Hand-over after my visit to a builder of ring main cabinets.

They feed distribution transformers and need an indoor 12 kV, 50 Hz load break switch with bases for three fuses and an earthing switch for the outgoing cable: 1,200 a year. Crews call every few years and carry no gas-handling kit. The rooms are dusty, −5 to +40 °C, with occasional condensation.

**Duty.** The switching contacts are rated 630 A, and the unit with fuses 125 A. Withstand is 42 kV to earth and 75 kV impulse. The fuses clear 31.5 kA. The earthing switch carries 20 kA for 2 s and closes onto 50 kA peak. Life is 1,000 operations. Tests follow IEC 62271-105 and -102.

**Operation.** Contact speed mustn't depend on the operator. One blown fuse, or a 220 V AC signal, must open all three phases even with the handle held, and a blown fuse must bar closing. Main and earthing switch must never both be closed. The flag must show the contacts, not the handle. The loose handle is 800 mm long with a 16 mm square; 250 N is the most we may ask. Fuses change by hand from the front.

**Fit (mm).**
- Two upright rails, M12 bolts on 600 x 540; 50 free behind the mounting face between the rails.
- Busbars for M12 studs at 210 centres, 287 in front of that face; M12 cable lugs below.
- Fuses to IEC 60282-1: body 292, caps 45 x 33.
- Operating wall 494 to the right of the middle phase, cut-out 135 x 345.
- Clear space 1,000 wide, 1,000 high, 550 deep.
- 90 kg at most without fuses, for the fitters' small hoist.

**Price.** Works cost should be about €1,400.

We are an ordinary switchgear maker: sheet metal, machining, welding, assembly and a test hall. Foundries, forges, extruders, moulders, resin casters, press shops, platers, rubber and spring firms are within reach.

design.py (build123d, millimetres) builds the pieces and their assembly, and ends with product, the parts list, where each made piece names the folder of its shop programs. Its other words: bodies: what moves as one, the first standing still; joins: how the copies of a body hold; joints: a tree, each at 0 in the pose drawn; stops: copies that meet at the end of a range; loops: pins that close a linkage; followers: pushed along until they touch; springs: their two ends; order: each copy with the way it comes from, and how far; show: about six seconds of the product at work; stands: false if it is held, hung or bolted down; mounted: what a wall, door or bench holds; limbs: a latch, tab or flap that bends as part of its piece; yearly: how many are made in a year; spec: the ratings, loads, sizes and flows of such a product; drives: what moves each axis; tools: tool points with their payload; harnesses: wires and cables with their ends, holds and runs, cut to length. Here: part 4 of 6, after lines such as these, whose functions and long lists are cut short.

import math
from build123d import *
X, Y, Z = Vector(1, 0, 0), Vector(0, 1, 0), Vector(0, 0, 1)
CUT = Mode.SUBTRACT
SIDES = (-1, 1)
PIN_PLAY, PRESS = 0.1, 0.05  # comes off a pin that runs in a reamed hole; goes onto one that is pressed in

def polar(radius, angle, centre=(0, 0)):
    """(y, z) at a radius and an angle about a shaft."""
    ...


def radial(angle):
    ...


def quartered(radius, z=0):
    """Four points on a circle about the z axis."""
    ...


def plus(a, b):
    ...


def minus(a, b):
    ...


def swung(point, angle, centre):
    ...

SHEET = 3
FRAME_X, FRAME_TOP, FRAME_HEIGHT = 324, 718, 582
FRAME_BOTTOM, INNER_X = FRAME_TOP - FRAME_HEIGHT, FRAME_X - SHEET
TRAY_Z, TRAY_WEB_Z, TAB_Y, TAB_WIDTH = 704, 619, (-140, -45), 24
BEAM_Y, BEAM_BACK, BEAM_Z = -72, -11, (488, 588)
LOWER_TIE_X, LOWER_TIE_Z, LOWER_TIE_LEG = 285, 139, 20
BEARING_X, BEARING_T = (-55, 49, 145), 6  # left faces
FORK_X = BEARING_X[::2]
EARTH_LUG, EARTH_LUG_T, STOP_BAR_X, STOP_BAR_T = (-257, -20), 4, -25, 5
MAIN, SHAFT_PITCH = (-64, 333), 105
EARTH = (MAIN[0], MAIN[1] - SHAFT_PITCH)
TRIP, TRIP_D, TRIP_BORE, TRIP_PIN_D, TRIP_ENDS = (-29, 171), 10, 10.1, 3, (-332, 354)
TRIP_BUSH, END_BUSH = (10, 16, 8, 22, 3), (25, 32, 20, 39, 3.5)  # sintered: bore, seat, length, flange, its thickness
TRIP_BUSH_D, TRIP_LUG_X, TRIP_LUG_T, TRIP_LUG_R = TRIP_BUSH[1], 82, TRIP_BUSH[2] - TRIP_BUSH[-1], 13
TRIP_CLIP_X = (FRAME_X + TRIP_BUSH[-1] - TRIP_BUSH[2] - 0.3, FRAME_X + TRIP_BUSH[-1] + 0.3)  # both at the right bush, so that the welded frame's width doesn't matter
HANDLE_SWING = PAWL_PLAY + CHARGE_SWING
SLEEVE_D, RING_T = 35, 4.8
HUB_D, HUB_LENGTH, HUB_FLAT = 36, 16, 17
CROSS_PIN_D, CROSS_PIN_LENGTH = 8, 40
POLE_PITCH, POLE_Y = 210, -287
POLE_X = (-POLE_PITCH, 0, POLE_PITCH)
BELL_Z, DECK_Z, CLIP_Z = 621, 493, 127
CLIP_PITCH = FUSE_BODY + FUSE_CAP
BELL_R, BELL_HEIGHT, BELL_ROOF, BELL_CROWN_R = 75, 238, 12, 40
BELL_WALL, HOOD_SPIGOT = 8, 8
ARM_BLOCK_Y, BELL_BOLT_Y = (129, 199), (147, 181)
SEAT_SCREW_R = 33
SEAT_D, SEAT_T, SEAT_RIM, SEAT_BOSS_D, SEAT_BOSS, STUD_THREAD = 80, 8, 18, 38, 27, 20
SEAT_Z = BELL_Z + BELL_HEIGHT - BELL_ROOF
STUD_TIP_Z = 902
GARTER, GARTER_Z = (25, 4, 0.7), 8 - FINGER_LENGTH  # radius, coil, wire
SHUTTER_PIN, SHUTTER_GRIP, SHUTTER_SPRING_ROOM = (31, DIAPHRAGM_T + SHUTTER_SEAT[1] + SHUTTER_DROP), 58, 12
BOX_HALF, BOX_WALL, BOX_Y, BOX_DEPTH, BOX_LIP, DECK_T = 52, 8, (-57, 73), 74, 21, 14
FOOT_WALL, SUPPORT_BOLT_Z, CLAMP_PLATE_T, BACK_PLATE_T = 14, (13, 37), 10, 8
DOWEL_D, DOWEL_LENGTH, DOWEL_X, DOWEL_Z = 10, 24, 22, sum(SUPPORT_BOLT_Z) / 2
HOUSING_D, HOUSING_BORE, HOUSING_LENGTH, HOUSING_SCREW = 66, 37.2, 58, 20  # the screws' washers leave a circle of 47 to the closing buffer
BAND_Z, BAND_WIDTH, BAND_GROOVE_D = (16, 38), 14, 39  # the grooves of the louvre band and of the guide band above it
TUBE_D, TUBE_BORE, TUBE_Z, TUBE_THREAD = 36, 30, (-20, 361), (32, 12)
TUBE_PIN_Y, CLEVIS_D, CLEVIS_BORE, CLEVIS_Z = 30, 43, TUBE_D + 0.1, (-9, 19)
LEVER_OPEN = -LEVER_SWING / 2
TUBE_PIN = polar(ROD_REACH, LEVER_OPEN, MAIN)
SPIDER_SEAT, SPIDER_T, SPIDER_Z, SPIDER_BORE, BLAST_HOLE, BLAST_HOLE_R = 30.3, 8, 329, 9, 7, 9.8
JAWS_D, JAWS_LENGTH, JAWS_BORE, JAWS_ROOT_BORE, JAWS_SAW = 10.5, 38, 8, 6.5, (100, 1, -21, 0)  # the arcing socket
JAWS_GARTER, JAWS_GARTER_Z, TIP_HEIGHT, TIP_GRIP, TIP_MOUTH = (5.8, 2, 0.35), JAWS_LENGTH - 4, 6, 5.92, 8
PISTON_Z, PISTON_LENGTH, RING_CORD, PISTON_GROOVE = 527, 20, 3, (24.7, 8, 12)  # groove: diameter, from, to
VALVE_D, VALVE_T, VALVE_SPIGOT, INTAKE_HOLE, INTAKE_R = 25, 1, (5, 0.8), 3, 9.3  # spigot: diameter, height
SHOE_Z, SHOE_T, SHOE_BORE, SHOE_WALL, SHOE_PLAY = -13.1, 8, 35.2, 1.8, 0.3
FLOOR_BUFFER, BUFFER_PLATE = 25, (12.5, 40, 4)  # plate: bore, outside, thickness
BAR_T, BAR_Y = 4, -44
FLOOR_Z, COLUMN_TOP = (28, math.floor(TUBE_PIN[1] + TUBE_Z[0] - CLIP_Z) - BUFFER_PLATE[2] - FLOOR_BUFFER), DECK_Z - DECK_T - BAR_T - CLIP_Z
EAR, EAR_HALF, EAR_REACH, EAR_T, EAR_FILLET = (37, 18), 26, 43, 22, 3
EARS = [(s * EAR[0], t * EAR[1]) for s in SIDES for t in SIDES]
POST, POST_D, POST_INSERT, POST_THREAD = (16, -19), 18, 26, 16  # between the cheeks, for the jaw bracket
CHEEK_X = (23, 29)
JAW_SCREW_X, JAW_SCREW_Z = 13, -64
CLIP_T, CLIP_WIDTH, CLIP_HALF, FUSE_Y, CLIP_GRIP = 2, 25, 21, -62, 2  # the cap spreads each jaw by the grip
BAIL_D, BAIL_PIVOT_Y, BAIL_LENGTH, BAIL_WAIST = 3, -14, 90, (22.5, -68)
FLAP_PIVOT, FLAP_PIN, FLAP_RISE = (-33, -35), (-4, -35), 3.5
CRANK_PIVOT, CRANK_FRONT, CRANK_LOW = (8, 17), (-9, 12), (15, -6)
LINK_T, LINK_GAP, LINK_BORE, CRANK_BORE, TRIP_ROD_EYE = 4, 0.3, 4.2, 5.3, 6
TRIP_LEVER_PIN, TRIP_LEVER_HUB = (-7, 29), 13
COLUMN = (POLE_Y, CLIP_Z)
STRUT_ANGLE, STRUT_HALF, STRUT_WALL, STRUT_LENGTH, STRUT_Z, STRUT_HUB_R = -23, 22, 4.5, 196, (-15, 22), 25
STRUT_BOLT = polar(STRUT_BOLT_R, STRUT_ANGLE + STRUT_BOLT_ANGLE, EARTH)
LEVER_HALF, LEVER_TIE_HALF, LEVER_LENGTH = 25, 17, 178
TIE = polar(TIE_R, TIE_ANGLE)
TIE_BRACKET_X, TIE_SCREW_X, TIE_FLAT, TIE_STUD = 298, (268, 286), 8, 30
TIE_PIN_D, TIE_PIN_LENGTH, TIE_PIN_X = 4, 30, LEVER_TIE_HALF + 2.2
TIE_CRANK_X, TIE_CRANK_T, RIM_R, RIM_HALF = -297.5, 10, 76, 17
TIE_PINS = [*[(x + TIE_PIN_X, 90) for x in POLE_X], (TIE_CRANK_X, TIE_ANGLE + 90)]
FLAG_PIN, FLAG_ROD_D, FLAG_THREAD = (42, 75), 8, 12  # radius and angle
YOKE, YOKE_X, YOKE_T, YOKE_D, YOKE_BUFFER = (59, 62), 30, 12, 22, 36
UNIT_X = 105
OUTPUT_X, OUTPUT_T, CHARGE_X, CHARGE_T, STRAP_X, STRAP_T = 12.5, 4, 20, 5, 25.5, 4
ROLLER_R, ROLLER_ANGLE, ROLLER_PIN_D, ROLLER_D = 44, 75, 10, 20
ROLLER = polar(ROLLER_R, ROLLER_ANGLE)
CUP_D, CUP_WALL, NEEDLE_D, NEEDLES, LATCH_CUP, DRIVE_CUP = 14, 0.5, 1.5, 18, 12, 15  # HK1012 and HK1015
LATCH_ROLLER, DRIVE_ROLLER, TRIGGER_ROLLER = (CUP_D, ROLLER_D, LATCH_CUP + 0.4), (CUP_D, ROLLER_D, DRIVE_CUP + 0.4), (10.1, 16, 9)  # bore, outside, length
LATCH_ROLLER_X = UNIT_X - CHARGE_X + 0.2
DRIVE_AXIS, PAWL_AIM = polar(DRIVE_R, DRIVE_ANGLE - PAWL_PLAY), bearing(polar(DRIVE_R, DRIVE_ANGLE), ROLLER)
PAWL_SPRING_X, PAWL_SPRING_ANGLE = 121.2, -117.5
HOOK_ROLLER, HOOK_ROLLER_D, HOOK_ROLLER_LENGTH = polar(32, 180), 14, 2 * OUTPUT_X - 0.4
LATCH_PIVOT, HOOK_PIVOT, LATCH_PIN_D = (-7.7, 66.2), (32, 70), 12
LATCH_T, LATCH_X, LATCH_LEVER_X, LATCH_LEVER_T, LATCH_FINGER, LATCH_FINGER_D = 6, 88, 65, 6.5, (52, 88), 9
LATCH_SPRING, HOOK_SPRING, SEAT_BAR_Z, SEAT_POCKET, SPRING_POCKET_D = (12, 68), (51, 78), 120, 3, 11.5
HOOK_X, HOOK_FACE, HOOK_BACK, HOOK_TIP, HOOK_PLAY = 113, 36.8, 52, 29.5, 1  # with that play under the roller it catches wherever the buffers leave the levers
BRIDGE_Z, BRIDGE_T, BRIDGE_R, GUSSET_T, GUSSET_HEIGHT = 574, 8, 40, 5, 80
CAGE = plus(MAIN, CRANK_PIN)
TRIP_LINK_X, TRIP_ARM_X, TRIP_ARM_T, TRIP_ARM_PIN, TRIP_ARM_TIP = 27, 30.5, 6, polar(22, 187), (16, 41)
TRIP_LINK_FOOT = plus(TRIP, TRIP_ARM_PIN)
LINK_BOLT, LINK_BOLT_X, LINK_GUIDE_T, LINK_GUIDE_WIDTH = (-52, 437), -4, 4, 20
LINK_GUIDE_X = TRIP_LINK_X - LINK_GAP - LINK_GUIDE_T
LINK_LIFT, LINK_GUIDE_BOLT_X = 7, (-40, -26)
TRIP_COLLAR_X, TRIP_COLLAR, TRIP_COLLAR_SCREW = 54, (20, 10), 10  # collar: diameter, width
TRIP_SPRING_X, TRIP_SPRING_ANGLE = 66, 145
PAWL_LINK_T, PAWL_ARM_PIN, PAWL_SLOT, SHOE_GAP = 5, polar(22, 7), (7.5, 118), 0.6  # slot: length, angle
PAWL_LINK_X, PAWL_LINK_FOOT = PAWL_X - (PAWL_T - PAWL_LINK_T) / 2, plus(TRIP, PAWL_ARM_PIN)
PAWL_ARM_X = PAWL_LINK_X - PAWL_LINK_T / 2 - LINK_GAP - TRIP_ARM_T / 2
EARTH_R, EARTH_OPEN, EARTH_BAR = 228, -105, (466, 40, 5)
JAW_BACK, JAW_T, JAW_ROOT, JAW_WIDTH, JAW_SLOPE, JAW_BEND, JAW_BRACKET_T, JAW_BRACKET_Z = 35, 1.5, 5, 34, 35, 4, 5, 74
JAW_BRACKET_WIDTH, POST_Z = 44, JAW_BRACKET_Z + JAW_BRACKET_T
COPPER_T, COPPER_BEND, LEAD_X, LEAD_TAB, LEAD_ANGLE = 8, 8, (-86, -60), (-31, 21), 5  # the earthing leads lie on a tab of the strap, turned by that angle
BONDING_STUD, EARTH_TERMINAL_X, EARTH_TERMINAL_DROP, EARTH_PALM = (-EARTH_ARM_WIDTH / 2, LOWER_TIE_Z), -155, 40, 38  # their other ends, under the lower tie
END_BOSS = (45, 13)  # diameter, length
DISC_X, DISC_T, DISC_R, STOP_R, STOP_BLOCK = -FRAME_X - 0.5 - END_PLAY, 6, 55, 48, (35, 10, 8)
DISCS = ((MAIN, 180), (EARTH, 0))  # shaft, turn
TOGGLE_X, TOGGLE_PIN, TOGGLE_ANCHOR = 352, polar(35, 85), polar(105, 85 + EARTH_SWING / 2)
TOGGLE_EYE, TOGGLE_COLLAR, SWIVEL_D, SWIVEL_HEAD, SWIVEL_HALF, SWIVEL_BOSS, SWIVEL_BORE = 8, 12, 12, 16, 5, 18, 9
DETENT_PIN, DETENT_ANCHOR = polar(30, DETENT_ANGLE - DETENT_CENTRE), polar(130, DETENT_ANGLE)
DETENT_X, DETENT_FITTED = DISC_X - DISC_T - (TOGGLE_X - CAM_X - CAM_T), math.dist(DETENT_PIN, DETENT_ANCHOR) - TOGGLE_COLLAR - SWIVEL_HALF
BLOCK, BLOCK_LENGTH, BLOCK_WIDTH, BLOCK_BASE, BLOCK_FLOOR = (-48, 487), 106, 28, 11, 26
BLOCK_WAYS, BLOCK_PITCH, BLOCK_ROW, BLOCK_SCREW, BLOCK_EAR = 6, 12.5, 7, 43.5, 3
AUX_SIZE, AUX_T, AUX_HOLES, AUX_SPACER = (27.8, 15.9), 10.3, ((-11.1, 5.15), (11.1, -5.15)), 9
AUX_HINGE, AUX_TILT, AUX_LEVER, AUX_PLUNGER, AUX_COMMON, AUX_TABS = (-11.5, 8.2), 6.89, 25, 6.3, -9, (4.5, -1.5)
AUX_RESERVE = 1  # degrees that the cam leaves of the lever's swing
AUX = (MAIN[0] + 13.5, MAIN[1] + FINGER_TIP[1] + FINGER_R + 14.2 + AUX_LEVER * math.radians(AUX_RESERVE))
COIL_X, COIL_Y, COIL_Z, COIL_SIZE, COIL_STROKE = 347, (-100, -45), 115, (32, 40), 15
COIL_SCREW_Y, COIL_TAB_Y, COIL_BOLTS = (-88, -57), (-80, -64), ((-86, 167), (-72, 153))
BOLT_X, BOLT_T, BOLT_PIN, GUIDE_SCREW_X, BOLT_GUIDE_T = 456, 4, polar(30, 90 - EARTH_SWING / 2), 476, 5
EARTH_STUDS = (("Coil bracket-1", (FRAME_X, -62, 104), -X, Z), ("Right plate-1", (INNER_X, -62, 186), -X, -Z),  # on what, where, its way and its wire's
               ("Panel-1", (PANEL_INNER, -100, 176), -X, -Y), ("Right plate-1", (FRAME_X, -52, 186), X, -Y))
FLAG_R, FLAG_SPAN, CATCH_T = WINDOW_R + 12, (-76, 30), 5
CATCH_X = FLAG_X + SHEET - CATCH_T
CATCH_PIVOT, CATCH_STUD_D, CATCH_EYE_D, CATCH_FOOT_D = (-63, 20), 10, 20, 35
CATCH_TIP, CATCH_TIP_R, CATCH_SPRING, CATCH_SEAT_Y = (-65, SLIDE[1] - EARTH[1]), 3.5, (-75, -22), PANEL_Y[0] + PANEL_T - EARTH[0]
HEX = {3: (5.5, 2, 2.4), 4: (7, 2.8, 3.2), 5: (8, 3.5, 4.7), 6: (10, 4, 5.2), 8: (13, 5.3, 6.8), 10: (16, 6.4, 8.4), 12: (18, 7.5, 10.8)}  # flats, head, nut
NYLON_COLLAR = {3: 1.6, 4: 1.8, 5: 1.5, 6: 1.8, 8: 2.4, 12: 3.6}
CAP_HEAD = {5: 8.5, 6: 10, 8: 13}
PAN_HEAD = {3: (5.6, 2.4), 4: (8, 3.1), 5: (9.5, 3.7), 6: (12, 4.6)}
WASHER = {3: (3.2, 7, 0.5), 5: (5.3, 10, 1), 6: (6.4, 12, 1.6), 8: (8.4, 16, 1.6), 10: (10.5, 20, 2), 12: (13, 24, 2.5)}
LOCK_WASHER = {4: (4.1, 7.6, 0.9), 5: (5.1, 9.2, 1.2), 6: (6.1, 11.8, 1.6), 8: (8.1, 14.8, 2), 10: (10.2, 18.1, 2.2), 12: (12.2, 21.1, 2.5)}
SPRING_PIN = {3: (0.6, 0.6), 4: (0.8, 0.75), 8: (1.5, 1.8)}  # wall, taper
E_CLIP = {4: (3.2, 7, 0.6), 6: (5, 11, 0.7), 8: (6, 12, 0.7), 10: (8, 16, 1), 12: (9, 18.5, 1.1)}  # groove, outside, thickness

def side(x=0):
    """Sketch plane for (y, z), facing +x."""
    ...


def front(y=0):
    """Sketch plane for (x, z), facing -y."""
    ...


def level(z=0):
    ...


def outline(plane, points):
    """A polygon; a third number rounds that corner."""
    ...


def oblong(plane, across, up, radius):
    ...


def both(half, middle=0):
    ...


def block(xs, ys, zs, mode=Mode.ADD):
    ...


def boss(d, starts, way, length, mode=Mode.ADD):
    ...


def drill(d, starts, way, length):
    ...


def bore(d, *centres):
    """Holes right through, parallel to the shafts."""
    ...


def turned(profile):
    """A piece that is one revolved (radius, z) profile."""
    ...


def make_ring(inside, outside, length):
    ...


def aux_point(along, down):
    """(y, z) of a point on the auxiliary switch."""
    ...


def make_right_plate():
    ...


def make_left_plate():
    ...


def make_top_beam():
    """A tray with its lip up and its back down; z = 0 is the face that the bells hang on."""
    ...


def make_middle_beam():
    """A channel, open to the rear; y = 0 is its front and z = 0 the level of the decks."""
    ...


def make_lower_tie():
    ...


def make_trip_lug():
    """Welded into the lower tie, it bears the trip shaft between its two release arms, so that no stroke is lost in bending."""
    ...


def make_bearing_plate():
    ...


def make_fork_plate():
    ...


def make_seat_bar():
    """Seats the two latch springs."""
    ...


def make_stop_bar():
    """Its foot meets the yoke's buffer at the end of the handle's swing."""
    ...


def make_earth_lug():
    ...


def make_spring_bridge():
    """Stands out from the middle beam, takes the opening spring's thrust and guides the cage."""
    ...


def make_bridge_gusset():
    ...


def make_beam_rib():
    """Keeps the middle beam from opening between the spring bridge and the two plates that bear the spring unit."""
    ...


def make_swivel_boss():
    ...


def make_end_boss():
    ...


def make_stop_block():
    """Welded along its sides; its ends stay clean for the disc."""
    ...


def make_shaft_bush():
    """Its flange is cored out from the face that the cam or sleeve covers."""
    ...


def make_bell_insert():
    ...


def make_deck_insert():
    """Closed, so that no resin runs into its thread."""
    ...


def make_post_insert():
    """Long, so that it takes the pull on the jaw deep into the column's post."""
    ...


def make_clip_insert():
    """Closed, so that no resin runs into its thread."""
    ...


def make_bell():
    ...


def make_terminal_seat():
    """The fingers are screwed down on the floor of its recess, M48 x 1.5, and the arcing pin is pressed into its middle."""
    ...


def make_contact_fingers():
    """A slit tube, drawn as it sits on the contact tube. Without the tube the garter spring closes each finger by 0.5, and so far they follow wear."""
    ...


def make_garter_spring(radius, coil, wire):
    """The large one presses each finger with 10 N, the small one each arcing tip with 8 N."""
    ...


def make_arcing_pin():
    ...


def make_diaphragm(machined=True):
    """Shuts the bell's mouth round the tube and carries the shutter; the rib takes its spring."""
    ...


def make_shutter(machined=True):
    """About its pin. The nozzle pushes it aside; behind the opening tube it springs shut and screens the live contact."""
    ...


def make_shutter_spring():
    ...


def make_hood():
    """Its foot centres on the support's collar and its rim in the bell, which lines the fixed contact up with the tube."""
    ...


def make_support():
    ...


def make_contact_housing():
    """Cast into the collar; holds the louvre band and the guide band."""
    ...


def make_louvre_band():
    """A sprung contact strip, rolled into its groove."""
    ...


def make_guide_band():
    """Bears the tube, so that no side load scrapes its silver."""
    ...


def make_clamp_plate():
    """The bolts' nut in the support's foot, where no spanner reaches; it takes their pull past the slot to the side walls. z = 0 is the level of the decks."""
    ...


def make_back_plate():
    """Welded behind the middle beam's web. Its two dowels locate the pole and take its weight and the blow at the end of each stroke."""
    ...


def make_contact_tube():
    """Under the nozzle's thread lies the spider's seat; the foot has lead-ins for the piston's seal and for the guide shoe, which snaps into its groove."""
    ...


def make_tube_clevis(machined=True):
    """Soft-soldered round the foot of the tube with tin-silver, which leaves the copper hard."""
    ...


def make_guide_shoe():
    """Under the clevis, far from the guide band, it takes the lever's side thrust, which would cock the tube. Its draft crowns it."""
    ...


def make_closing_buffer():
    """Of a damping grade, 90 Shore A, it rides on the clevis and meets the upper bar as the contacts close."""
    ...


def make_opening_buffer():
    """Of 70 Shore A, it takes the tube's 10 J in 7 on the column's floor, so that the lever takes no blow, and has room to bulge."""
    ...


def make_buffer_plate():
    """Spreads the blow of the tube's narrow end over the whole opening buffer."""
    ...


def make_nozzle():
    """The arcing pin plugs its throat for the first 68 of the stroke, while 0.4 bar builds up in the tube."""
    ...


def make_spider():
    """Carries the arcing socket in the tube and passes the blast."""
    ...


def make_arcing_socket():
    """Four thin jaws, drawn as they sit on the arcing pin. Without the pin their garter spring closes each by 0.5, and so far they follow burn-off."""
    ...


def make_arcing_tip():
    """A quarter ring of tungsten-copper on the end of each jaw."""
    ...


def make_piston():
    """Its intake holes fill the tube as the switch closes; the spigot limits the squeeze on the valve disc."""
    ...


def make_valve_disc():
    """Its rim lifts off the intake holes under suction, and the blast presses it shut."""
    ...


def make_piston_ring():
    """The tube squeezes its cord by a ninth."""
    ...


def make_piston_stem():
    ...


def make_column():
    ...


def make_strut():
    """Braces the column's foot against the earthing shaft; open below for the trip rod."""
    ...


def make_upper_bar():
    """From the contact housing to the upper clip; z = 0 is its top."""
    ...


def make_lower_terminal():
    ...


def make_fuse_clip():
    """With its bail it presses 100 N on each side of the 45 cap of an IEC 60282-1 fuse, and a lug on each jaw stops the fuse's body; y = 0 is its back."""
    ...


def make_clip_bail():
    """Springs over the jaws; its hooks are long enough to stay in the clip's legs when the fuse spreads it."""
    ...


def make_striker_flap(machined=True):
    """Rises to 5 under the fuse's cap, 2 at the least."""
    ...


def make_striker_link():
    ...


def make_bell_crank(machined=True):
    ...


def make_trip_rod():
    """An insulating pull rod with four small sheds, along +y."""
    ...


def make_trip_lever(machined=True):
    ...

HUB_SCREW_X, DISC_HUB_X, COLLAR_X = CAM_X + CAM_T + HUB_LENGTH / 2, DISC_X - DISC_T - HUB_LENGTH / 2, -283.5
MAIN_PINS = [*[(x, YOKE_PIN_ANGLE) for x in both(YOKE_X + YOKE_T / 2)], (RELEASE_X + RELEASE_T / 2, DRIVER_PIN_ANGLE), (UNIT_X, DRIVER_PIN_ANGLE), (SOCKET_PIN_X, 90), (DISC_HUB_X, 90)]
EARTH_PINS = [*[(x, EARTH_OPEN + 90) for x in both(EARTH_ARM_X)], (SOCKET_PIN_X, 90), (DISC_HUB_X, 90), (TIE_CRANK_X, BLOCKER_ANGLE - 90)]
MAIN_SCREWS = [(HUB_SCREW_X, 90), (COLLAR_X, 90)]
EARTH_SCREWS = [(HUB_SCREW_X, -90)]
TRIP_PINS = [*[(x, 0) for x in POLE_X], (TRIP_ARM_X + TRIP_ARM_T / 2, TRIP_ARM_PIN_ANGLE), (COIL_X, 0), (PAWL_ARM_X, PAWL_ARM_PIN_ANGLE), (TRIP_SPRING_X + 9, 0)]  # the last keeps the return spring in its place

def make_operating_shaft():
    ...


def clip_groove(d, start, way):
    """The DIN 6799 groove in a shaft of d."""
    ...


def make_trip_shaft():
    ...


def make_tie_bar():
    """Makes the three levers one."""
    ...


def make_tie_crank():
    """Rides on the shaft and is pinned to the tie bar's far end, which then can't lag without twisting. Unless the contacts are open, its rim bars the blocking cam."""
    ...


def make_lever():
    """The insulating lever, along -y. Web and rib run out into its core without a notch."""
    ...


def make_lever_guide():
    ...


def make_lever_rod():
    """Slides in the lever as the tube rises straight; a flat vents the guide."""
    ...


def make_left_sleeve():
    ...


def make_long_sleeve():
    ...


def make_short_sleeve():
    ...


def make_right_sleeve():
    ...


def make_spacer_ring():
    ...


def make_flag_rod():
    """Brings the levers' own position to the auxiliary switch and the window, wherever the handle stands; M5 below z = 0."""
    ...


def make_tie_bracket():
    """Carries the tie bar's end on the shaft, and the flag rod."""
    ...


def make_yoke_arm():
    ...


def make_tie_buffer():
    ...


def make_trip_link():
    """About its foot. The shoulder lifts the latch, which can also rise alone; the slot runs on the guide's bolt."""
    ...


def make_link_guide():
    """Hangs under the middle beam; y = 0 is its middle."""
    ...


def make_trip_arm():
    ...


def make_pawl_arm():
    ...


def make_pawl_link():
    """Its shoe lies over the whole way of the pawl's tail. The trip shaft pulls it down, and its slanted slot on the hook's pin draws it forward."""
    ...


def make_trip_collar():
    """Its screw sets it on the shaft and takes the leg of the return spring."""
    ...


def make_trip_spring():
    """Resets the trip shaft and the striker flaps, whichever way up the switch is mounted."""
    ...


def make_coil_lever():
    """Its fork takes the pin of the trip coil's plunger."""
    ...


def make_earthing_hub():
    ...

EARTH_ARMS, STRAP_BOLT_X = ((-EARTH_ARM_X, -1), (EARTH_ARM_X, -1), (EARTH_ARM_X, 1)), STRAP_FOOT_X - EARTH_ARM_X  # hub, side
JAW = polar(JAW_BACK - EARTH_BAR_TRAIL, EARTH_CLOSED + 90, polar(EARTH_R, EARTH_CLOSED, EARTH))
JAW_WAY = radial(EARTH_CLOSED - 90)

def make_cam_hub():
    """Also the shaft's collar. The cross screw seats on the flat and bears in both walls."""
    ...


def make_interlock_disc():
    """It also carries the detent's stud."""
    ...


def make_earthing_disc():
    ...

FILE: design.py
def make_block_base():
    """The terminal block stands on x = 0, its ways along z."""
    with BuildPart() as base:
        extrude(oblong(side(), both(BLOCK_WIDTH / 2), both(BLOCK_LENGTH / 2), 1.5), BLOCK_BASE)
        bore(4.5, *[(0, z) for z in both(BLOCK_SCREW)])
    return base.part


def block_way(k):
    """The height of a way over the block's middle, counted from the top."""
    return ((BLOCK_WAYS + 1) / 2 - k) * BLOCK_PITCH


def make_block_body():
    with BuildPart() as body:
        block((BLOCK_BASE, BLOCK_FLOOR), both(BLOCK_WIDTH / 2 - 1), both(block_way(0.5)))
        for k in range(BLOCK_WAYS + 1):
            extrude(outline(level(block_way(k + 0.5)), [(BLOCK_BASE, -14), (38, -14, 4), (38, 14, 4), (BLOCK_BASE, 14)]), 1, both=True)
        extrude(oblong(side(BLOCK_BASE), both(6), both(BLOCK_LENGTH / 2), 3), BLOCK_EAR)
        boss(4, [(BLOCK_BASE, 0, z) for z in both(BLOCK_LENGTH / 2 - 2.5)], X, 22)  # posts for a cover
        bore(4.5, *[(0, z) for z in both(BLOCK_SCREW)])
        drill(5, [(BLOCK_FLOOR, y, block_way(k + 1)) for y in both(BLOCK_ROW) for k in range(BLOCK_WAYS)], -X, 6)
    return body.part


def make_block_link():
    with BuildPart() as link:
        block((0, 1), both(12), both(4.5))
        boss(7, [(1, y, 0) for y in both(BLOCK_ROW)], X, 4)
        boss(5, [(0, y, 0) for y in both(BLOCK_ROW)], -X, 6)
        block((4, 5), both(12), both(0.5), CUT)
    return link.part


def make_aux_body():
    """A V3 microswitch on its side: x toward the lever's end, y toward the lever."""
    (end, top), middle = (size / 2 for size in AUX_SIZE), AUX_T / 2
    with BuildPart() as body:
        extrude(oblong(level(), both(end), both(top), 1), AUX_T)
        for z in (1.2, AUX_T - 1.2):
            block(both(1.5, AUX_HINGE[0]), both(1, top + 0.2), both(1.2, z))
        drill(1.6, [(*AUX_HINGE, 1)], Z, AUX_T - 2)
        drill(3.1, [(*hole, 0) for hole in AUX_HOLES], Z, AUX_T)
        block(both(7), both(4), both(0.25, AUX_T), CUT)
        drill(4, [(AUX_PLUNGER, top - 6, middle)], Y, 12)
        block(both(0.25, AUX_COMMON), (-top - 8, 1 - top), both(2.4, middle))
        for y in AUX_TABS:  # normally closed, normally open
            block((end - 1, end + 8), both(0.25, y), both(2.4, middle))
        drill(1.6, [(AUX_COMMON - 1, -top - 5, middle)], X, 2)
        drill(1.6, [(end + 5, -3, middle)], Y, 9)
    return body.part


def make_aux_lever():
    middle = AUX_T / 2
    with BuildPart() as lever:
        boss(1.4, [(*AUX_HINGE, 1.1)], Z, AUX_T - 2.2)
        with Locations(Location((*AUX_HINGE, middle), (0, 0, AUX_TILT))):
            block((0, AUX_LEVER), (0.4, 0.9), both(2.2))
            for z in both(1.95):
                block(both(1.5, AUX_LEVER), (0.4, 3.8), both(0.25, z))
            with Locations((AUX_LEVER, 3.6, 0)):
                Cylinder(2.4, 3.2)
                Cylinder(0.8, 5)
        boss(3, [(AUX_PLUNGER, 10.85, middle)], -Y, 4)
    return lever.part


# ---------------------------------------------------------------- Standard parts


def shank(d, length):
    revolve(outline(front(), [(0, 0), (0, -length), (d / 2 - 0.5, -length), (d / 2, 0.5 - length), (d / 2, 0)]), Axis.Z)


def hexagon(flats, height):
    with BuildPart() as head:
        with BuildSketch():
            RegularPolygon(flats / 2, 6, major_radius=False)
        extrude(amount=height)
        r, edge = flats / 2 - 0.1, 0.08 * flats
        revolve(outline(front(), [(0, 0), (r, 0), (1.25 * r, edge), (1.25 * r, height - edge), (r, height), (0, height)]), Axis.Z, mode=Mode.INTERSECT)
    return head.part


def make_hex_bolt(d, length):
    with BuildPart() as bolt:
        add(hexagon(*HEX[d][:2]))
        shank(d, length)
    return bolt.part


def make_nut(d, collar=0):
    flats, _, height = HEX[d]
    with BuildPart() as nut:
        add(hexagon(flats, height))
        if collar:
            boss(0.9 * flats, [(0, 0, height)], Z, collar)
        drill(d, [(0, 0, 0)], Z, height + collar)
    return nut.part


def make_insert_nut(d):
    return make_nut(d, NYLON_COLLAR[d])


def key_socket(z, flats):
    with BuildSketch(level(z)) as sketch:
        RegularPolygon(flats / 2, 6, major_radius=False)
    return sketch.sketch


def make_cap_screw(d, length):
    with BuildPart() as screw:
        boss(CAP_HEAD[d], [(0, 0, 0)], Z, d)
        chamfer(screw.edges().sort_by(Axis.Z)[-1], d / 10)
        shank(d, length)
        extrude(key_socket(d, round(0.8 * d)), -0.55 * d, mode=CUT)
    return screw.part


def make_button_screw(d, length):
    r, height = 1.75 * d / 2, 0.55 * d
    with BuildPart() as screw:
        revolve(outline(front(), [(0, 0), (r, 0), (r, 0.15 * height), (0.8 * r, 0.75 * height, 0.7 * r), (0.4 * r, height), (0, height)]), Axis.Z)
        shank(d, length)
        extrude(key_socket(height, round(0.6 * d)), -0.6 * height, mode=CUT)
    return screw.part


def make_pan_screw(d, length):
    head, height = PAN_HEAD[d]
    with BuildPart() as screw:
        revolve(outline(front(), [(0, 0), (head / 2, 0), (head / 2, height, 0.6 * height), (0, height)]), Axis.Z)
        shank(d, length)
        block(both(d / 2), both(d / 10), (height / 2, height), CUT)
        block(both(d / 10), both(d / 2), (height / 2, height), CUT)
    return screw.part


def make_stud(d, length):
    with BuildPart() as stud:
        shank(d, length)
    return stud.part


def make_lock_washer(d):
    inside, outside, thickness = LOCK_WASHER[d]
    with BuildPart() as washer:
        add(make_ring(inside, outside, thickness))
        with Locations(Location((0, -outside / 2, thickness / 2), (0, 30, 0))):
            Box(0.6, outside * 0.75, 4 * thickness, mode=CUT)
    return washer.part


def make_spring_pin(d, length):
    wall, taper = SPRING_PIN[d]
    r = d / 2
    with BuildPart() as pin:
        revolve(outline(front(), [(r - wall, 0), (r - wall, -length), (r - wall / 2, -length), (r, taper - length), (r, -taper), (r - wall / 2, 0)]), Axis.Z)
        block(both(0.06 * d), (-d, 0), (-length, 0), CUT)
    return pin.part


def make_clevis_pin(d, grip, play=PIN_PLAY):
    """Headed, with a clip groove just past the grip."""
    with BuildPart() as pin:
        boss(d + 3, [(0, 0, 0)], Z, min(d / 3, 2.5))
        shank(d - play, grip + 3)
        clip_groove(d, (0, 0, -grip - 0.2), -Z)
    return pin.part


def make_e_clip(d):
    """Open toward +x."""
    groove, outside, thickness = E_CLIP[d]
    with BuildPart() as clip:
        add(make_ring(groove, outside, thickness))
        block((0, outside), both(0.43 * groove), (0, thickness), CUT)
    return clip.part


def make_bearing_cup(width):
    with BuildPart() as cup:
        Cylinder(CUP_D / 2, width)
        fillet(cup.edges().filter_by(GeomType.CIRCLE), 0.4)
        Cylinder(CUP_D / 2 - CUP_WALL, width - 2 * CUP_WALL, mode=CUT)
        Cylinder(ROLLER_PIN_D / 2 + 0.3, width, mode=CUT)
    return cup.part


def make_bearing_needles(width, count=NEEDLES):
    """The needles in their cage; a full complement has grease in its place."""
    middle, room = (ROLLER_PIN_D + NEEDLE_D) / 2, width - 2 * CUP_WALL
    with BuildPart() as needles:
        Cylinder(middle + 0.4, room - 0.2)
        Cylinder(middle - 0.3, room, mode=CUT)
        with PolarLocations(middle, count):
            Cylinder(NEEDLE_D / 2 - 0.01, room - 1.2)
    return needles.part


def make_dowel_pin(d, length):
    """Tolerance m6."""
    with BuildPart() as pin:
        Cylinder(d / 2 + 0.007, length)
        chamfer(pin.edges().filter_by(GeomType.CIRCLE), 0.5)
    return pin.part


def make_flanged_bush(inside, seat, length, flange, thickness):
    """Of bronze, so that it also earths its shaft. Its seat is sold oversize, for pressing into H7."""
    r, fit, end = inside / 2 + 0.02, seat / 2 + 0.025, thickness - length
    return turned([(r, end), (fit - 0.5, end), (fit, end + 0.5), (fit, 0), (flange / 2, 0), (flange / 2, thickness), (r, thickness)])


# ---------------------------------------------------------------- Assembly


def on(x, centre, angle=0):
    """On an axis parallel to the shafts, turned the closing way."""
    return Location((x, *centre), (-angle, 0, 0))


def aimed(x, start, end):
    """With +y from start toward end."""
    return on(x, start, -math.degrees(math.atan2(end[1] - start[1], end[0] - start[0])))


def facing(way, x, y, z, opening=None):
    """With +z along way; a clip opens to the rear unless told otherwise."""
    return Plane((x, y, z), x_dir=opening or (Y if abs(way.X) > 0.9 else X), z_dir=way).location


def across(x, centre, angle, radius=0):
    return facing(radial(angle), x, *polar(radius, angle, centre))


def at(piece, places):
    return [place * piece for place in places]


def poles(piece, *places):
    """The same copies on each pole; x counts from the pole's axis."""
    return [Pos(x, 0, 0) * place * piece for x in POLE_X for place in places]


def lifted(places, by):
    return [place * Pos(0, 0, by) for place in places]


def axial(z, x=0, y=0, way=Z):
    return facing(way, x, POLE_Y + y, z)


TUBE_TOP = TUBE_PIN[1] + TUBE_Z[1]
BOSS_TOP, PISTON_TOP = SEAT_Z + SEAT_BOSS, PISTON_Z + PISTON_LENGTH
BAR_FRONT, CLIP_ZS = POLE_Y + BAR_Y, (CLIP_Z + CLIP_PITCH, CLIP_Z)
FLAP_AT, FLAP_END, CRANK_AT, LINK_TOP, ROD_FRONT = (plus(COLUMN, p) for p in (FLAP_PIVOT, FLAP_PIN, CRANK_PIVOT, CRANK_FRONT, CRANK_LOW))
ROD_REAR = plus(TRIP, TRIP_LEVER_PIN)
LINK_GRIP, ROD_GRIP, ROD_X = 2 * LINK_T + LINK_GAP, LINK_T + LINK_GAP + TRIP_ROD_EYE, -LINK_T / 2 - LINK_GAP - TRIP_ROD_EYE / 2
TIE_AT, ROLLER_AT, HOOK_ROLLER_AT, LATCH_AT, HOOK_AT, YOKE_AT, FLAG_AT = (plus(MAIN, p) for p in (TIE, ROLLER, HOOK_ROLLER, LATCH_PIVOT, HOOK_PIVOT, polar(*YOKE), polar(*FLAG_PIN)))
TOGGLE_AT, SWIVEL_AT, BOLT_AT = (plus(EARTH, p) for p in (TOGGLE_PIN, TOGGLE_ANCHOR, BOLT_PIN))
TOGGLE_WAY = Vector(0, *minus(SWIVEL_AT, TOGGLE_AT)).normalized()
TOGGLE_SEAT = Vector(TOGGLE_X, *TOGGLE_AT) + TOGGLE_WAY * TOGGLE_COLLAR
DETENT_AT, ANCHOR_AT = plus(MAIN, DETENT_PIN), plus(MAIN, DETENT_ANCHOR)
DETENT_WAY = Vector(0, *minus(ANCHOR_AT, DETENT_AT)).normalized()
DETENT_SEAT = Vector(DETENT_X, *DETENT_AT) + DETENT_WAY * TOGGLE_COLLAR
CATCH_AT, CATCH_SEAT = plus(EARTH, CATCH_PIVOT), Vector(CATCH_X + CATCH_T / 2, *plus(EARTH, (CATCH_SEAT_Y, CATCH_SPRING[1])))
OUTPUT_FACE, CHARGE_FACE, STRAP_FACE = OUTPUT_X + OUTPUT_T, CHARGE_X + CHARGE_T, STRAP_X + STRAP_T
UNIT_WALLS = (BEARING_X[1] + BEARING_T, BEARING_X[2])
UNIT_FACES = (BEARING_X[1], BEARING_X[2] + BEARING_T)
SPACERS = {"Latch spacer": (LATCH_AT, LATCH_X + LATCH_T, 50), "Hook spacer": (HOOK_AT, UNIT_WALLS[0], 42.5),  # on which pin, from where, length; each stack has 1 of play
           "Link spacer": (HOOK_AT, PAWL_LINK_X + PAWL_LINK_T / 2, 7), "Hook end spacer": (HOOK_AT, HOOK_X + LATCH_T / 2, 28.5)}
LATCH_GRIP, PAWL_ARM_GRIP = UNIT_FACES[1] - UNIT_FACES[0] + 0.8, TRIP_ARM_T + LINK_GAP + PAWL_LINK_T
LATCH_BEARING_AT, DRIVE_BEARING_AT = facing(X, LATCH_ROLLER_X + LATCH_ROLLER[2] / 2, *ROLLER_AT), facing(X, UNIT_X, *plus(MAIN, DRIVE_AXIS))
RING_X = [*[x - RING_T / 2 for x in both((LEVER_HALF + YOKE_X) / 2)], *[UNIT_X + CHARGE_FACE + 0.1 + k * (RING_T + 0.2) for k in range(3)]]
AUX_PLACE = Plane((FRAME_X + AUX_SPACER, *AUX), x_dir=-Y, z_dir=X).location
AUX_PRESSED = Pos(*AUX_HINGE) * Rot(0, 0, AUX_RESERVE - AUX_TILT) * Pos(*AUX_HINGE).inverse()
BOLT_CRANK_FACE = BOLT_X - 2
SEAT_SCREWS = [axial(z, x, y) for x, y, z in quartered(SEAT_SCREW_R, BELL_Z + BELL_HEIGHT)]
BAR_SCREWS = [axial(DECK_Z - DECK_T - BAR_T, x, y, -Z) for x in both(HOUSING_SCREW) for y in both(HOUSING_SCREW)]
SUPPORT_BOLTS = [facing(Y, 0, BEAM_Y + SHEET + BACK_PLATE_T, DECK_Z + z) for z in SUPPORT_BOLT_Z]
BRACKET_NUTS = [facing(Y, x, BAR_FRONT + BAR_T + JAW_BRACKET_T, CLIP_Z + JAW_SCREW_Z) for x in both(JAW_SCREW_X)]
JAW_SCREW = facing(-JAW_WAY, 0, *JAW) * Pos(0, 0, JAW_BRACKET_T)
BRACKET_SCREWS = [facing(-Y, x, BAR_FRONT, CLIP_Z + JAW_SCREW_Z) for x in both(JAW_SCREW_X)]
POST_SEATS = [axial(POST_Z, x, POST[1], -Z) for x in both(POST[0])]
LEAD_AT = plus(EARTH, swung(LEAD_TAB, LEAD_ANGLE, (0, 0)))
LEAD_LUGS, BONDING_LUGS = [across(x, LEAD_AT, LEAD_ANGLE) for x in LEAD_X], lifted([facing(-Z, x, *BONDING_STUD) for x in LEAD_X], COPPER_T)
STRAP_NUTS = [*[across(x, LEAD_AT, LEAD_ANGLE + 180, COPPER_T) for x in LEAD_X], across(STRAP_BOLT_X, EARTH, EARTH_OPEN + 180, EARTH_BAR[2] / 2 + COPPER_T - EARTH_R)]
EARTH_POINTS = [facing(way, *foot) for _, foot, way, _ in EARTH_STUDS]
COIL_SCREWS = [facing(-Z, COIL_X, y, COIL_Z - COIL_SIZE[1] / 2 - SHEET) for y in COIL_SCREW_Y]
AUX_NUTS = [facing(-X, INNER_X, *aux_point(*hole)) for hole in AUX_HOLES]
SHUTTER_AT = plus((POLE_Y, BELL_Z + HOOD_SPIGOT), SHUTTER_PIN)
SHUTTER_SPRING_AT, TRIP_SPRING_AT = facing(-X, 0, *SHUTTER_AT, -Z), facing(X, TRIP_SPRING_X, *TRIP, radial(TRIP_SPRING_ANGLE))
PAWL_SPRING_AT = facing(X, PAWL_SPRING_X, *ROLLER_AT, radial(PAWL_SPRING_ANGLE))


def spacer(name):
    pin, start, length = SPACERS[name]
    return facing(X, start + 0.1, *pin) * make_ring(LATCH_PIN_D + 0.2, 15, length)


if __name__ == "__main__":
    assembly = Compound(children=[
        Pos(-FRAME_X, 0, 0) * make_left_plate(),  # Left plate-1
        Pos(FRAME_X, 0, 0) * make_right_plate(),  # Right plate-1
        Pos(0, 0, TRAY_Z) * make_top_beam(),  # Top beam-1
        Pos(0, BEAM_Y, DECK_Z) * make_middle_beam(),  # Middle beam-1
        on(0, (-SHEET, LOWER_TIE_Z), -90) * make_lower_tie(),  # Lower tie-1
        on(TRIP_LUG_X, TRIP) * make_trip_lug(),  # Trip lug-1
        on(BEARING_X[1], MAIN) * make_bearing_plate(),  # Bearing plate-1
        *at(make_fork_plate(), [on(x, MAIN) for x in FORK_X]),  # Fork plate
        Pos(UNIT_X, MAIN[0], MAIN[1] + SEAT_BAR_Z) * make_seat_bar(),  # Seat bar-1
        Pos(STOP_BAR_X, polar(YOKE[0], YOKE[1] + HANDLE_SWING, MAIN)[0] + YOKE_D / 2, BEAM_Z[0]) * make_stop_bar(),  # Stop bar-1
        Pos(*EARTH_LUG, BEAM_Z[0]) * make_earth_lug(),  # Earth lug-1
        Pos(UNIT_X, CAGE[0], BRIDGE_Z) * make_spring_bridge(),  # Spring bridge-1
        *at(make_bridge_gusset(), [Pos(x, BEAM_Y, BRIDGE_Z) for x in both(BRIDGE_R - GUSSET_T / 2, UNIT_X)]),  # Bridge gusset
        *at(make_beam_rib(), [Pos(x + BEARING_T / 2, BEAM_Y + SHEET, sum(BEAM_Z) / 2) for x in BEARING_X[1:]]),  # Beam rib
        *at(make_swivel_boss(), [facing(-X, INNER_X, *SWIVEL_AT), facing(X, -INNER_X, *ANCHOR_AT)]),  # Swivel boss
        *at(make_stop_block(), [facing(-X, -FRAME_X, *polar(STOP_R, turn - 90, shaft)) for shaft, turn in DISCS]),  # Stop block
        *at(make_shaft_bush(), [facing(X, FRAME_X, *shaft) for shaft in (MAIN, EARTH)] + [facing(-X, BEARING_X[0], *MAIN)] + [facing(X, x + BEARING_T, *MAIN) for x in BEARING_X[1:]]),  # Shaft bush
        *at(make_end_boss(), [facing(X, -INNER_X, *shaft) for shaft in (MAIN, EARTH)]),  # End boss
        *at(make_flanged_bush(*END_BUSH), [facing(X, END_BOSS[1] - INNER_X, *shaft) for shaft in (MAIN, EARTH)]),  # End bush
        *at(make_flanged_bush(*TRIP_BUSH), [facing(X * s, s * FRAME_X, *TRIP) for s in SIDES] + [facing(-X, TRIP_LUG_X, *TRIP)]),  # Trip bush

        *poles(make_bell(), axial(BELL_Z)),  # Bell
        *poles(make_bell_insert(), *[axial(TRAY_Z, y=y) for y in BELL_BOLT_Y]),  # Bell insert
        *poles(make_ring(*WASHER[10]), *[axial(TRAY_Z + SHEET, y=y) for y in BELL_BOLT_Y]),  # Bell washer
        *poles(make_hex_bolt(10, 20), *[axial(TRAY_Z + SHEET + WASHER[10][2], y=y) for y in BELL_BOLT_Y]),  # Bell bolt
        *poles(make_terminal_seat(), axial(SEAT_Z)),  # Terminal seat
        *poles(make_ring(*WASHER[5]), *SEAT_SCREWS),  # Seat washer
        *poles(make_cap_screw(5, 25), *lifted(SEAT_SCREWS, WASHER[5][2])),  # Seat screw
        *poles(make_stud(12, 45), axial(STUD_TIP_Z)),  # Terminal stud
        *poles(make_ring(*WASHER[12]), axial(BOSS_TOP)),  # Terminal washer
        *poles(make_lock_washer(12), axial(BOSS_TOP + WASHER[12][2])),  # Terminal lock washer
        *poles(make_nut(12), axial(BOSS_TOP + WASHER[12][2] + LOCK_WASHER[12][2])),  # Terminal nut
        *poles(make_contact_fingers(), axial(SEAT_Z - SEAT_T)),  # Contact fingers
        *poles(make_garter_spring(*GARTER), axial(SEAT_Z - SEAT_T + GARTER_Z)),  # Garter spring
        *poles(make_arcing_pin(), axial(SEAT_Z - SEAT_T)),  # Arcing pin
        *poles(make_hood(), axial(DECK_Z)),  # Hood
        *poles(make_diaphragm(), axial(BELL_Z + HOOD_SPIGOT)),  # Diaphragm
        *poles(make_shutter(), on(0, SHUTTER_AT)),  # Shutter
        *poles(make_shutter_spring(), SHUTTER_SPRING_AT),  # Shutter spring
        *poles(make_clevis_pin(4, SHUTTER_GRIP), facing(X, SHUTTER_GRIP / 2, *SHUTTER_AT)),  # Shutter pin
        *poles(make_e_clip(4), facing(-X, -SHUTTER_GRIP / 2 - 0.2, *SHUTTER_AT, -Z)),  # Shutter pin clip

        *poles(make_support(), axial(DECK_Z)),  # Support
        *poles(make_contact_housing(), axial(DECK_Z - DECK_T)),  # Contact housing
        *poles(make_louvre_band(), axial(DECK_Z - DECK_T + BAND_Z[0] + 0.1)),  # Louvre band
        *poles(make_guide_band(), axial(DECK_Z - DECK_T + BAND_Z[1] + 0.1)),  # Guide band
        *poles(make_deck_insert(), *[axial(DECK_Z - DECK_T, *ear, -Z) for ear in EARS]),  # Deck insert
        *poles(make_clamp_plate(), Pos(0, BEAM_Y - FOOT_WALL, DECK_Z)),  # Clamp plate
        *poles(make_back_plate(), Pos(0, BEAM_Y + SHEET, DECK_Z)),  # Back plate

        *poles(make_dowel_pin(DOWEL_D, DOWEL_LENGTH), *[facing(Y, x, BEAM_Y, DECK_Z + DOWEL_Z) for x in both(DOWEL_X)]),  # Support dowel
        *poles(make_lock_washer(10), *SUPPORT_BOLTS),  # Support washer
        *poles(make_hex_bolt(10, 40), *lifted(SUPPORT_BOLTS, LOCK_WASHER[10][2])),  # Support bolt
        *poles(make_upper_bar(), axial(DECK_Z - DECK_T)),  # Upper bar
        *poles(make_lock_washer(5), *BAR_SCREWS),  # Bar washer
        *poles(make_cap_screw(5, 16), *lifted(BAR_SCREWS, LOCK_WASHER[5][2])),  # Bar screw

        *poles(make_contact_tube(), axial(TUBE_PIN[1])),  # Contact tube
        *poles(make_tube_clevis(), axial(TUBE_PIN[1])),  # Tube clevis
        *poles(make_guide_shoe(), axial(TUBE_PIN[1] + SHOE_Z)),  # Guide shoe
        *poles(make_closing_buffer(), axial(TUBE_PIN[1] + CLEVIS_Z[1])),  # Closing buffer
        *poles(make_spider(), axial(TUBE_PIN[1] + SPIDER_Z)),  # Spider
        *poles(make_arcing_socket(), axial(TUBE_PIN[1] + SPIDER_Z)),  # Arcing socket
        *poles(make_arcing_tip(), *[axial(TUBE_PIN[1] + SPIDER_Z + JAWS_LENGTH) * Rot(Z=angle) for angle in (0, 90, 180, 270)]),  # Arcing tip
        *poles(make_garter_spring(*JAWS_GARTER), axial(TUBE_PIN[1] + SPIDER_Z + JAWS_GARTER_Z)),  # Socket spring
        *poles(make_nozzle(), axial(TUBE_TOP)),  # Nozzle
        *poles(make_clevis_pin(8, 20), facing(X, 10, *TUBE_PIN)),  # Tube pin
        *poles(make_e_clip(8), facing(-X, -10.2, *TUBE_PIN, -Z)),  # Tube pin clip
        *poles(make_piston(), axial(PISTON_Z)),  # Piston
        *poles(make_piston_ring(), axial(PISTON_Z + sum(PISTON_GROOVE[1:]) / 2)),  # Piston ring
        *poles(make_valve_disc(), axial(PISTON_TOP)),  # Valve disc
        *poles(make_ring(*WASHER[3]), axial(PISTON_TOP + VALVE_SPIGOT[1])),  # Valve washer
        *poles(make_pan_screw(3, 8), axial(PISTON_TOP + VALVE_SPIGOT[1] + WASHER[3][2])),  # Valve screw
        *poles(make_piston_stem(), axial(CLIP_Z + FLOOR_Z[1])),  # Piston stem
        *poles(make_opening_buffer(), axial(CLIP_Z + FLOOR_Z[1])),  # Opening buffer
        *poles(make_buffer_plate(), axial(CLIP_Z + FLOOR_Z[1] + FLOOR_BUFFER)),  # Buffer plate

        *poles(make_column(), axial(CLIP_Z)),  # Column
        *poles(make_ring(*WASHER[6]), *[axial(DECK_Z - DECK_T - EAR_T, *ear, -Z) for ear in EARS]),  # Column washer
        *poles(make_cap_screw(6, 30), *[axial(DECK_Z - DECK_T - EAR_T - WASHER[6][2], *ear, -Z) for ear in EARS]),  # Column screw
        *poles(make_strut(), on(0, EARTH, STRUT_ANGLE)),  # Strut
        *poles(make_pan_screw(5, 55), facing(X, STRUT_HALF, *STRUT_BOLT)),  # Strut screw
        *poles(make_insert_nut(5), facing(-X, -STRUT_HALF, *STRUT_BOLT)),  # Strut nut
        *poles(make_lower_terminal(), Pos(0, BAR_FRONT + BAR_T, CLIP_Z)),  # Lower terminal
        *poles(make_clip_insert(), *[facing(-Y, 0, BAR_FRONT + BAR_T, z) for z in CLIP_ZS]),  # Clip insert
        *poles(make_post_insert(), *POST_SEATS),  # Post insert
        *poles(make_fuse_clip(), *[Location((0, BAR_FRONT, z), (0, turn, 0)) for z, turn in zip(CLIP_ZS, (180, 0))]),  # Fuse clip
        *poles(make_lock_washer(8), *[facing(-Y, 0, BAR_FRONT - CLIP_T, z) for z in CLIP_ZS]),  # Clip washer
        *poles(make_hex_bolt(8, 16), *[facing(-Y, 0, BAR_FRONT - CLIP_T - LOCK_WASHER[8][2], z) for z in CLIP_ZS]),  # Clip bolt
        *poles(make_clip_bail(), *[Pos(0, BAR_FRONT + BAIL_PIVOT_Y, z) for z in CLIP_ZS]),  # Clip bail

        *poles(make_striker_flap(), on(0, FLAP_AT)),  # Striker flap
        *poles(make_clevis_pin(4, 2 * CHEEK_X[1]), facing(X, CHEEK_X[1], *FLAP_AT)),  # Flap pin
        *poles(make_e_clip(4), facing(-X, -CHEEK_X[1] - 0.2, *FLAP_AT)),  # Flap pin clip
        *poles(make_striker_link(), on(LINK_T + LINK_GAP, FLAP_END)),  # Striker link
        *poles(make_clevis_pin(4, LINK_GRIP), *[facing(-X, -LINK_T / 2, *p) for p in (FLAP_END, LINK_TOP)]),  # Link pin
        *poles(make_e_clip(4), *[facing(X, LINK_GRIP - LINK_T / 2 + 0.2, *p, -Y) for p in (FLAP_END, LINK_TOP)]),  # Link pin clip
        *poles(make_bell_crank(), on(0, CRANK_AT)),  # Bell crank
        *poles(make_cap_screw(5, 65), facing(X, CHEEK_X[1], *CRANK_AT)),  # Crank screw
        *poles(make_insert_nut(5), facing(-X, -CHEEK_X[1], *CRANK_AT)),  # Crank nut
        *poles(make_trip_rod(), aimed(ROD_X, ROD_FRONT, ROD_REAR)),  # Trip rod
        *poles(make_clevis_pin(4, ROD_GRIP), *[facing(X, LINK_T / 2, *p) for p in (ROD_FRONT, ROD_REAR)]),  # Rod pin
        *poles(make_e_clip(4), *[facing(-X, LINK_T / 2 - ROD_GRIP - 0.2, *p, -Y) for p in (ROD_FRONT, ROD_REAR)]),  # Rod pin clip
        *poles(make_trip_lever(), on(0, TRIP)),  # Trip lever
        on(0, TRIP) * make_trip_shaft(),  # Trip shaft-1
        *at(make_e_clip(TRIP_D), [facing(X * s, x, *TRIP, -Z) for s, x in zip(SIDES, TRIP_CLIP_X)]),  # Trip shaft clip
        *at(make_spring_pin(TRIP_PIN_D, 16), [across(x, TRIP, angle, 8) for x, angle in TRIP_PINS]),  # Trip cross pin
        on(TRIP_ARM_X + TRIP_ARM_T / 2, TRIP) * make_trip_arm(),  # Trip arm-1
        on(COIL_X, TRIP) * make_coil_lever(),  # Coil lever-1
        on(TRIP_LINK_X, TRIP_LINK_FOOT) * make_trip_link(),  # Trip link-1
        facing(X, TRIP_ARM_X + TRIP_ARM_T, *TRIP_LINK_FOOT) * make_clevis_pin(6, TRIP_ARM_X + TRIP_ARM_T - TRIP_LINK_X),  # Arm pin-1
        facing(-X, TRIP_LINK_X - 0.2, *TRIP_LINK_FOOT, -Y) * make_e_clip(6),  # Arm pin clip-1
        on(PAWL_ARM_X, TRIP) * make_pawl_arm(),  # Pawl arm-1
        on(PAWL_LINK_X, MAIN) * make_pawl_link(),  # Pawl link-1
        facing(X, PAWL_LINK_X + PAWL_LINK_T / 2, *PAWL_LINK_FOOT) * make_clevis_pin(6, PAWL_ARM_GRIP),  # Pawl link pin-1
        facing(-X, PAWL_ARM_X - TRIP_ARM_T / 2 - 0.2, *PAWL_LINK_FOOT) * make_e_clip(6),  # Pawl link pin clip-1
        Pos(0, LINK_BOLT[0], 0) * make_link_guide(),  # Link guide-1
        *at(make_hex_bolt(6, 16), [facing(-Z, x, LINK_BOLT[0], BEAM_Z[0] - LINK_GUIDE_T) for x in LINK_GUIDE_BOLT_X]),  # Guide bolt
        *at(make_insert_nut(6), [Pos(x, LINK_BOLT[0], BEAM_Z[0] + SHEET) for x in LINK_GUIDE_BOLT_X]),  # Guide nut
        facing(-X, LINK_BOLT_X, *LINK_BOLT) * make_hex_bolt(8, 45),  # Link bolt-1
        facing(-X, LINK_GUIDE_X, *LINK_BOLT) * make_nut(8),  # Link lock nut-1
        facing(X, TRIP_LINK_X + SHEET + LINK_GAP, *LINK_BOLT) * make_insert_nut(8),  # Link nut-1
        on(TRIP_COLLAR_X, TRIP) * make_trip_collar(),  # Trip collar-1
        across(TRIP_COLLAR_X, TRIP, 90, TRIP_D / 2 + TRIP_COLLAR_SCREW) * make_cap_screw(5, TRIP_COLLAR_SCREW),  # Collar screw-1
        TRIP_SPRING_AT * make_trip_spring(),  # Trip spring-1

        on(0, MAIN) * make_operating_shaft(),  # Operating shaft-1
        *at(make_spring_pin(CROSS_PIN_D, CROSS_PIN_LENGTH), [across(x, shaft, a, CROSS_PIN_LENGTH / 2) for shaft, pins in ((MAIN, MAIN_PINS), (EARTH, EARTH_PINS)) for x, a in pins]),  # Cross pin
        *at(make_cam_hub(), [on(x, shaft, a) for shaft, screws in ((MAIN, MAIN_SCREWS), (EARTH, EARTH_SCREWS)) for x, a in screws]),  # Cam hub
        *at(make_cap_screw(8, 35), [across(x, shaft, a, HUB_FLAT) for shaft, screws in ((MAIN, MAIN_SCREWS), (EARTH, EARTH_SCREWS)) for x, a in screws]),  # Hub screw
        on(DISC_X - DISC_T, *DISCS[0]) * make_interlock_disc(),  # Interlock disc-1
        on(DISC_X - DISC_T, *DISCS[1]) * make_earthing_disc(),  # Earthing disc-1
        *at(make_earthing_hub(), [on(DISC_HUB_X, *place) for place in DISCS]),  # Disc hub
        facing(-X, -POLE_PITCH - LEVER_HALF - 0.2, *MAIN) * make_left_sleeve(),  # Left sleeve-1
        facing(X, LEVER_HALF - POLE_PITCH + 0.2, *MAIN) * make_long_sleeve(),  # Long sleeve-1
        facing(-X, POLE_PITCH - LEVER_HALF - 0.2, *MAIN) * make_short_sleeve(),  # Short sleeve-1
        facing(X, POLE_PITCH + LEVER_HALF + 0.2, *MAIN) * make_right_sleeve(),  # Right sleeve-1
        *at(make_spacer_ring(), [facing(X, x, *MAIN) for x in RING_X]),  # Spacer ring
        *poles(make_lever(), on(0, MAIN, LEVER_OPEN)),  # Lever
        *poles(make_lever_guide(), across(0, MAIN, LEVER_OPEN + 180, -LEVER_LENGTH)),  # Lever guide
        *poles(make_lever_rod(), aimed(0, TUBE_PIN, MAIN)),  # Lever rod
        *poles(make_cap_screw(5, 16), across(0, TIE_AT, LEVER_OPEN + 180, 14)),  # Lever screw
        on(0, TIE_AT) * make_tie_bar(),  # Tie bar-1
        *at(make_tie_buffer(), [facing(X, x + BEARING_T / 2 - 7, *TIE_AT) for x in FORK_X]),  # Tie buffer
        on(TIE_BRACKET_X, MAIN) * make_tie_bracket(),  # Tie bracket-1
        *at(make_stud(6, TIE_STUD), [across(x, TIE_AT, 90, TIE_STUD - TIE_FLAT) for x in TIE_SCREW_X]),  # Tie stud
        *at(make_insert_nut(6), [across(x, TIE_AT, 90, TIE_FLAT + SHEET) for x in TIE_SCREW_X]),  # Tie nut
        *at(make_spring_pin(TIE_PIN_D, TIE_PIN_LENGTH), [across(x, TIE_AT, angle, TIE_PIN_LENGTH / 2) for x, angle in TIE_PINS]),  # Tie pin
        on(TIE_CRANK_X, MAIN) * make_tie_crank(),  # Tie crank-1
        facing(X, TIE_BRACKET_X + SHEET, *FLAG_AT) * make_flag_rod(),  # Flag rod-1
        facing(-X, TIE_BRACKET_X, *FLAG_AT) * make_insert_nut(5),  # Flag nut-1
        *at(make_yoke_arm(), [on(x, MAIN) for x in both(YOKE_X + YOKE_T / 2)]),  # Yoke arm
        facing(X, 0, *YOKE_AT) * make_dowel_pin(10, 80),  # Yoke pin-1
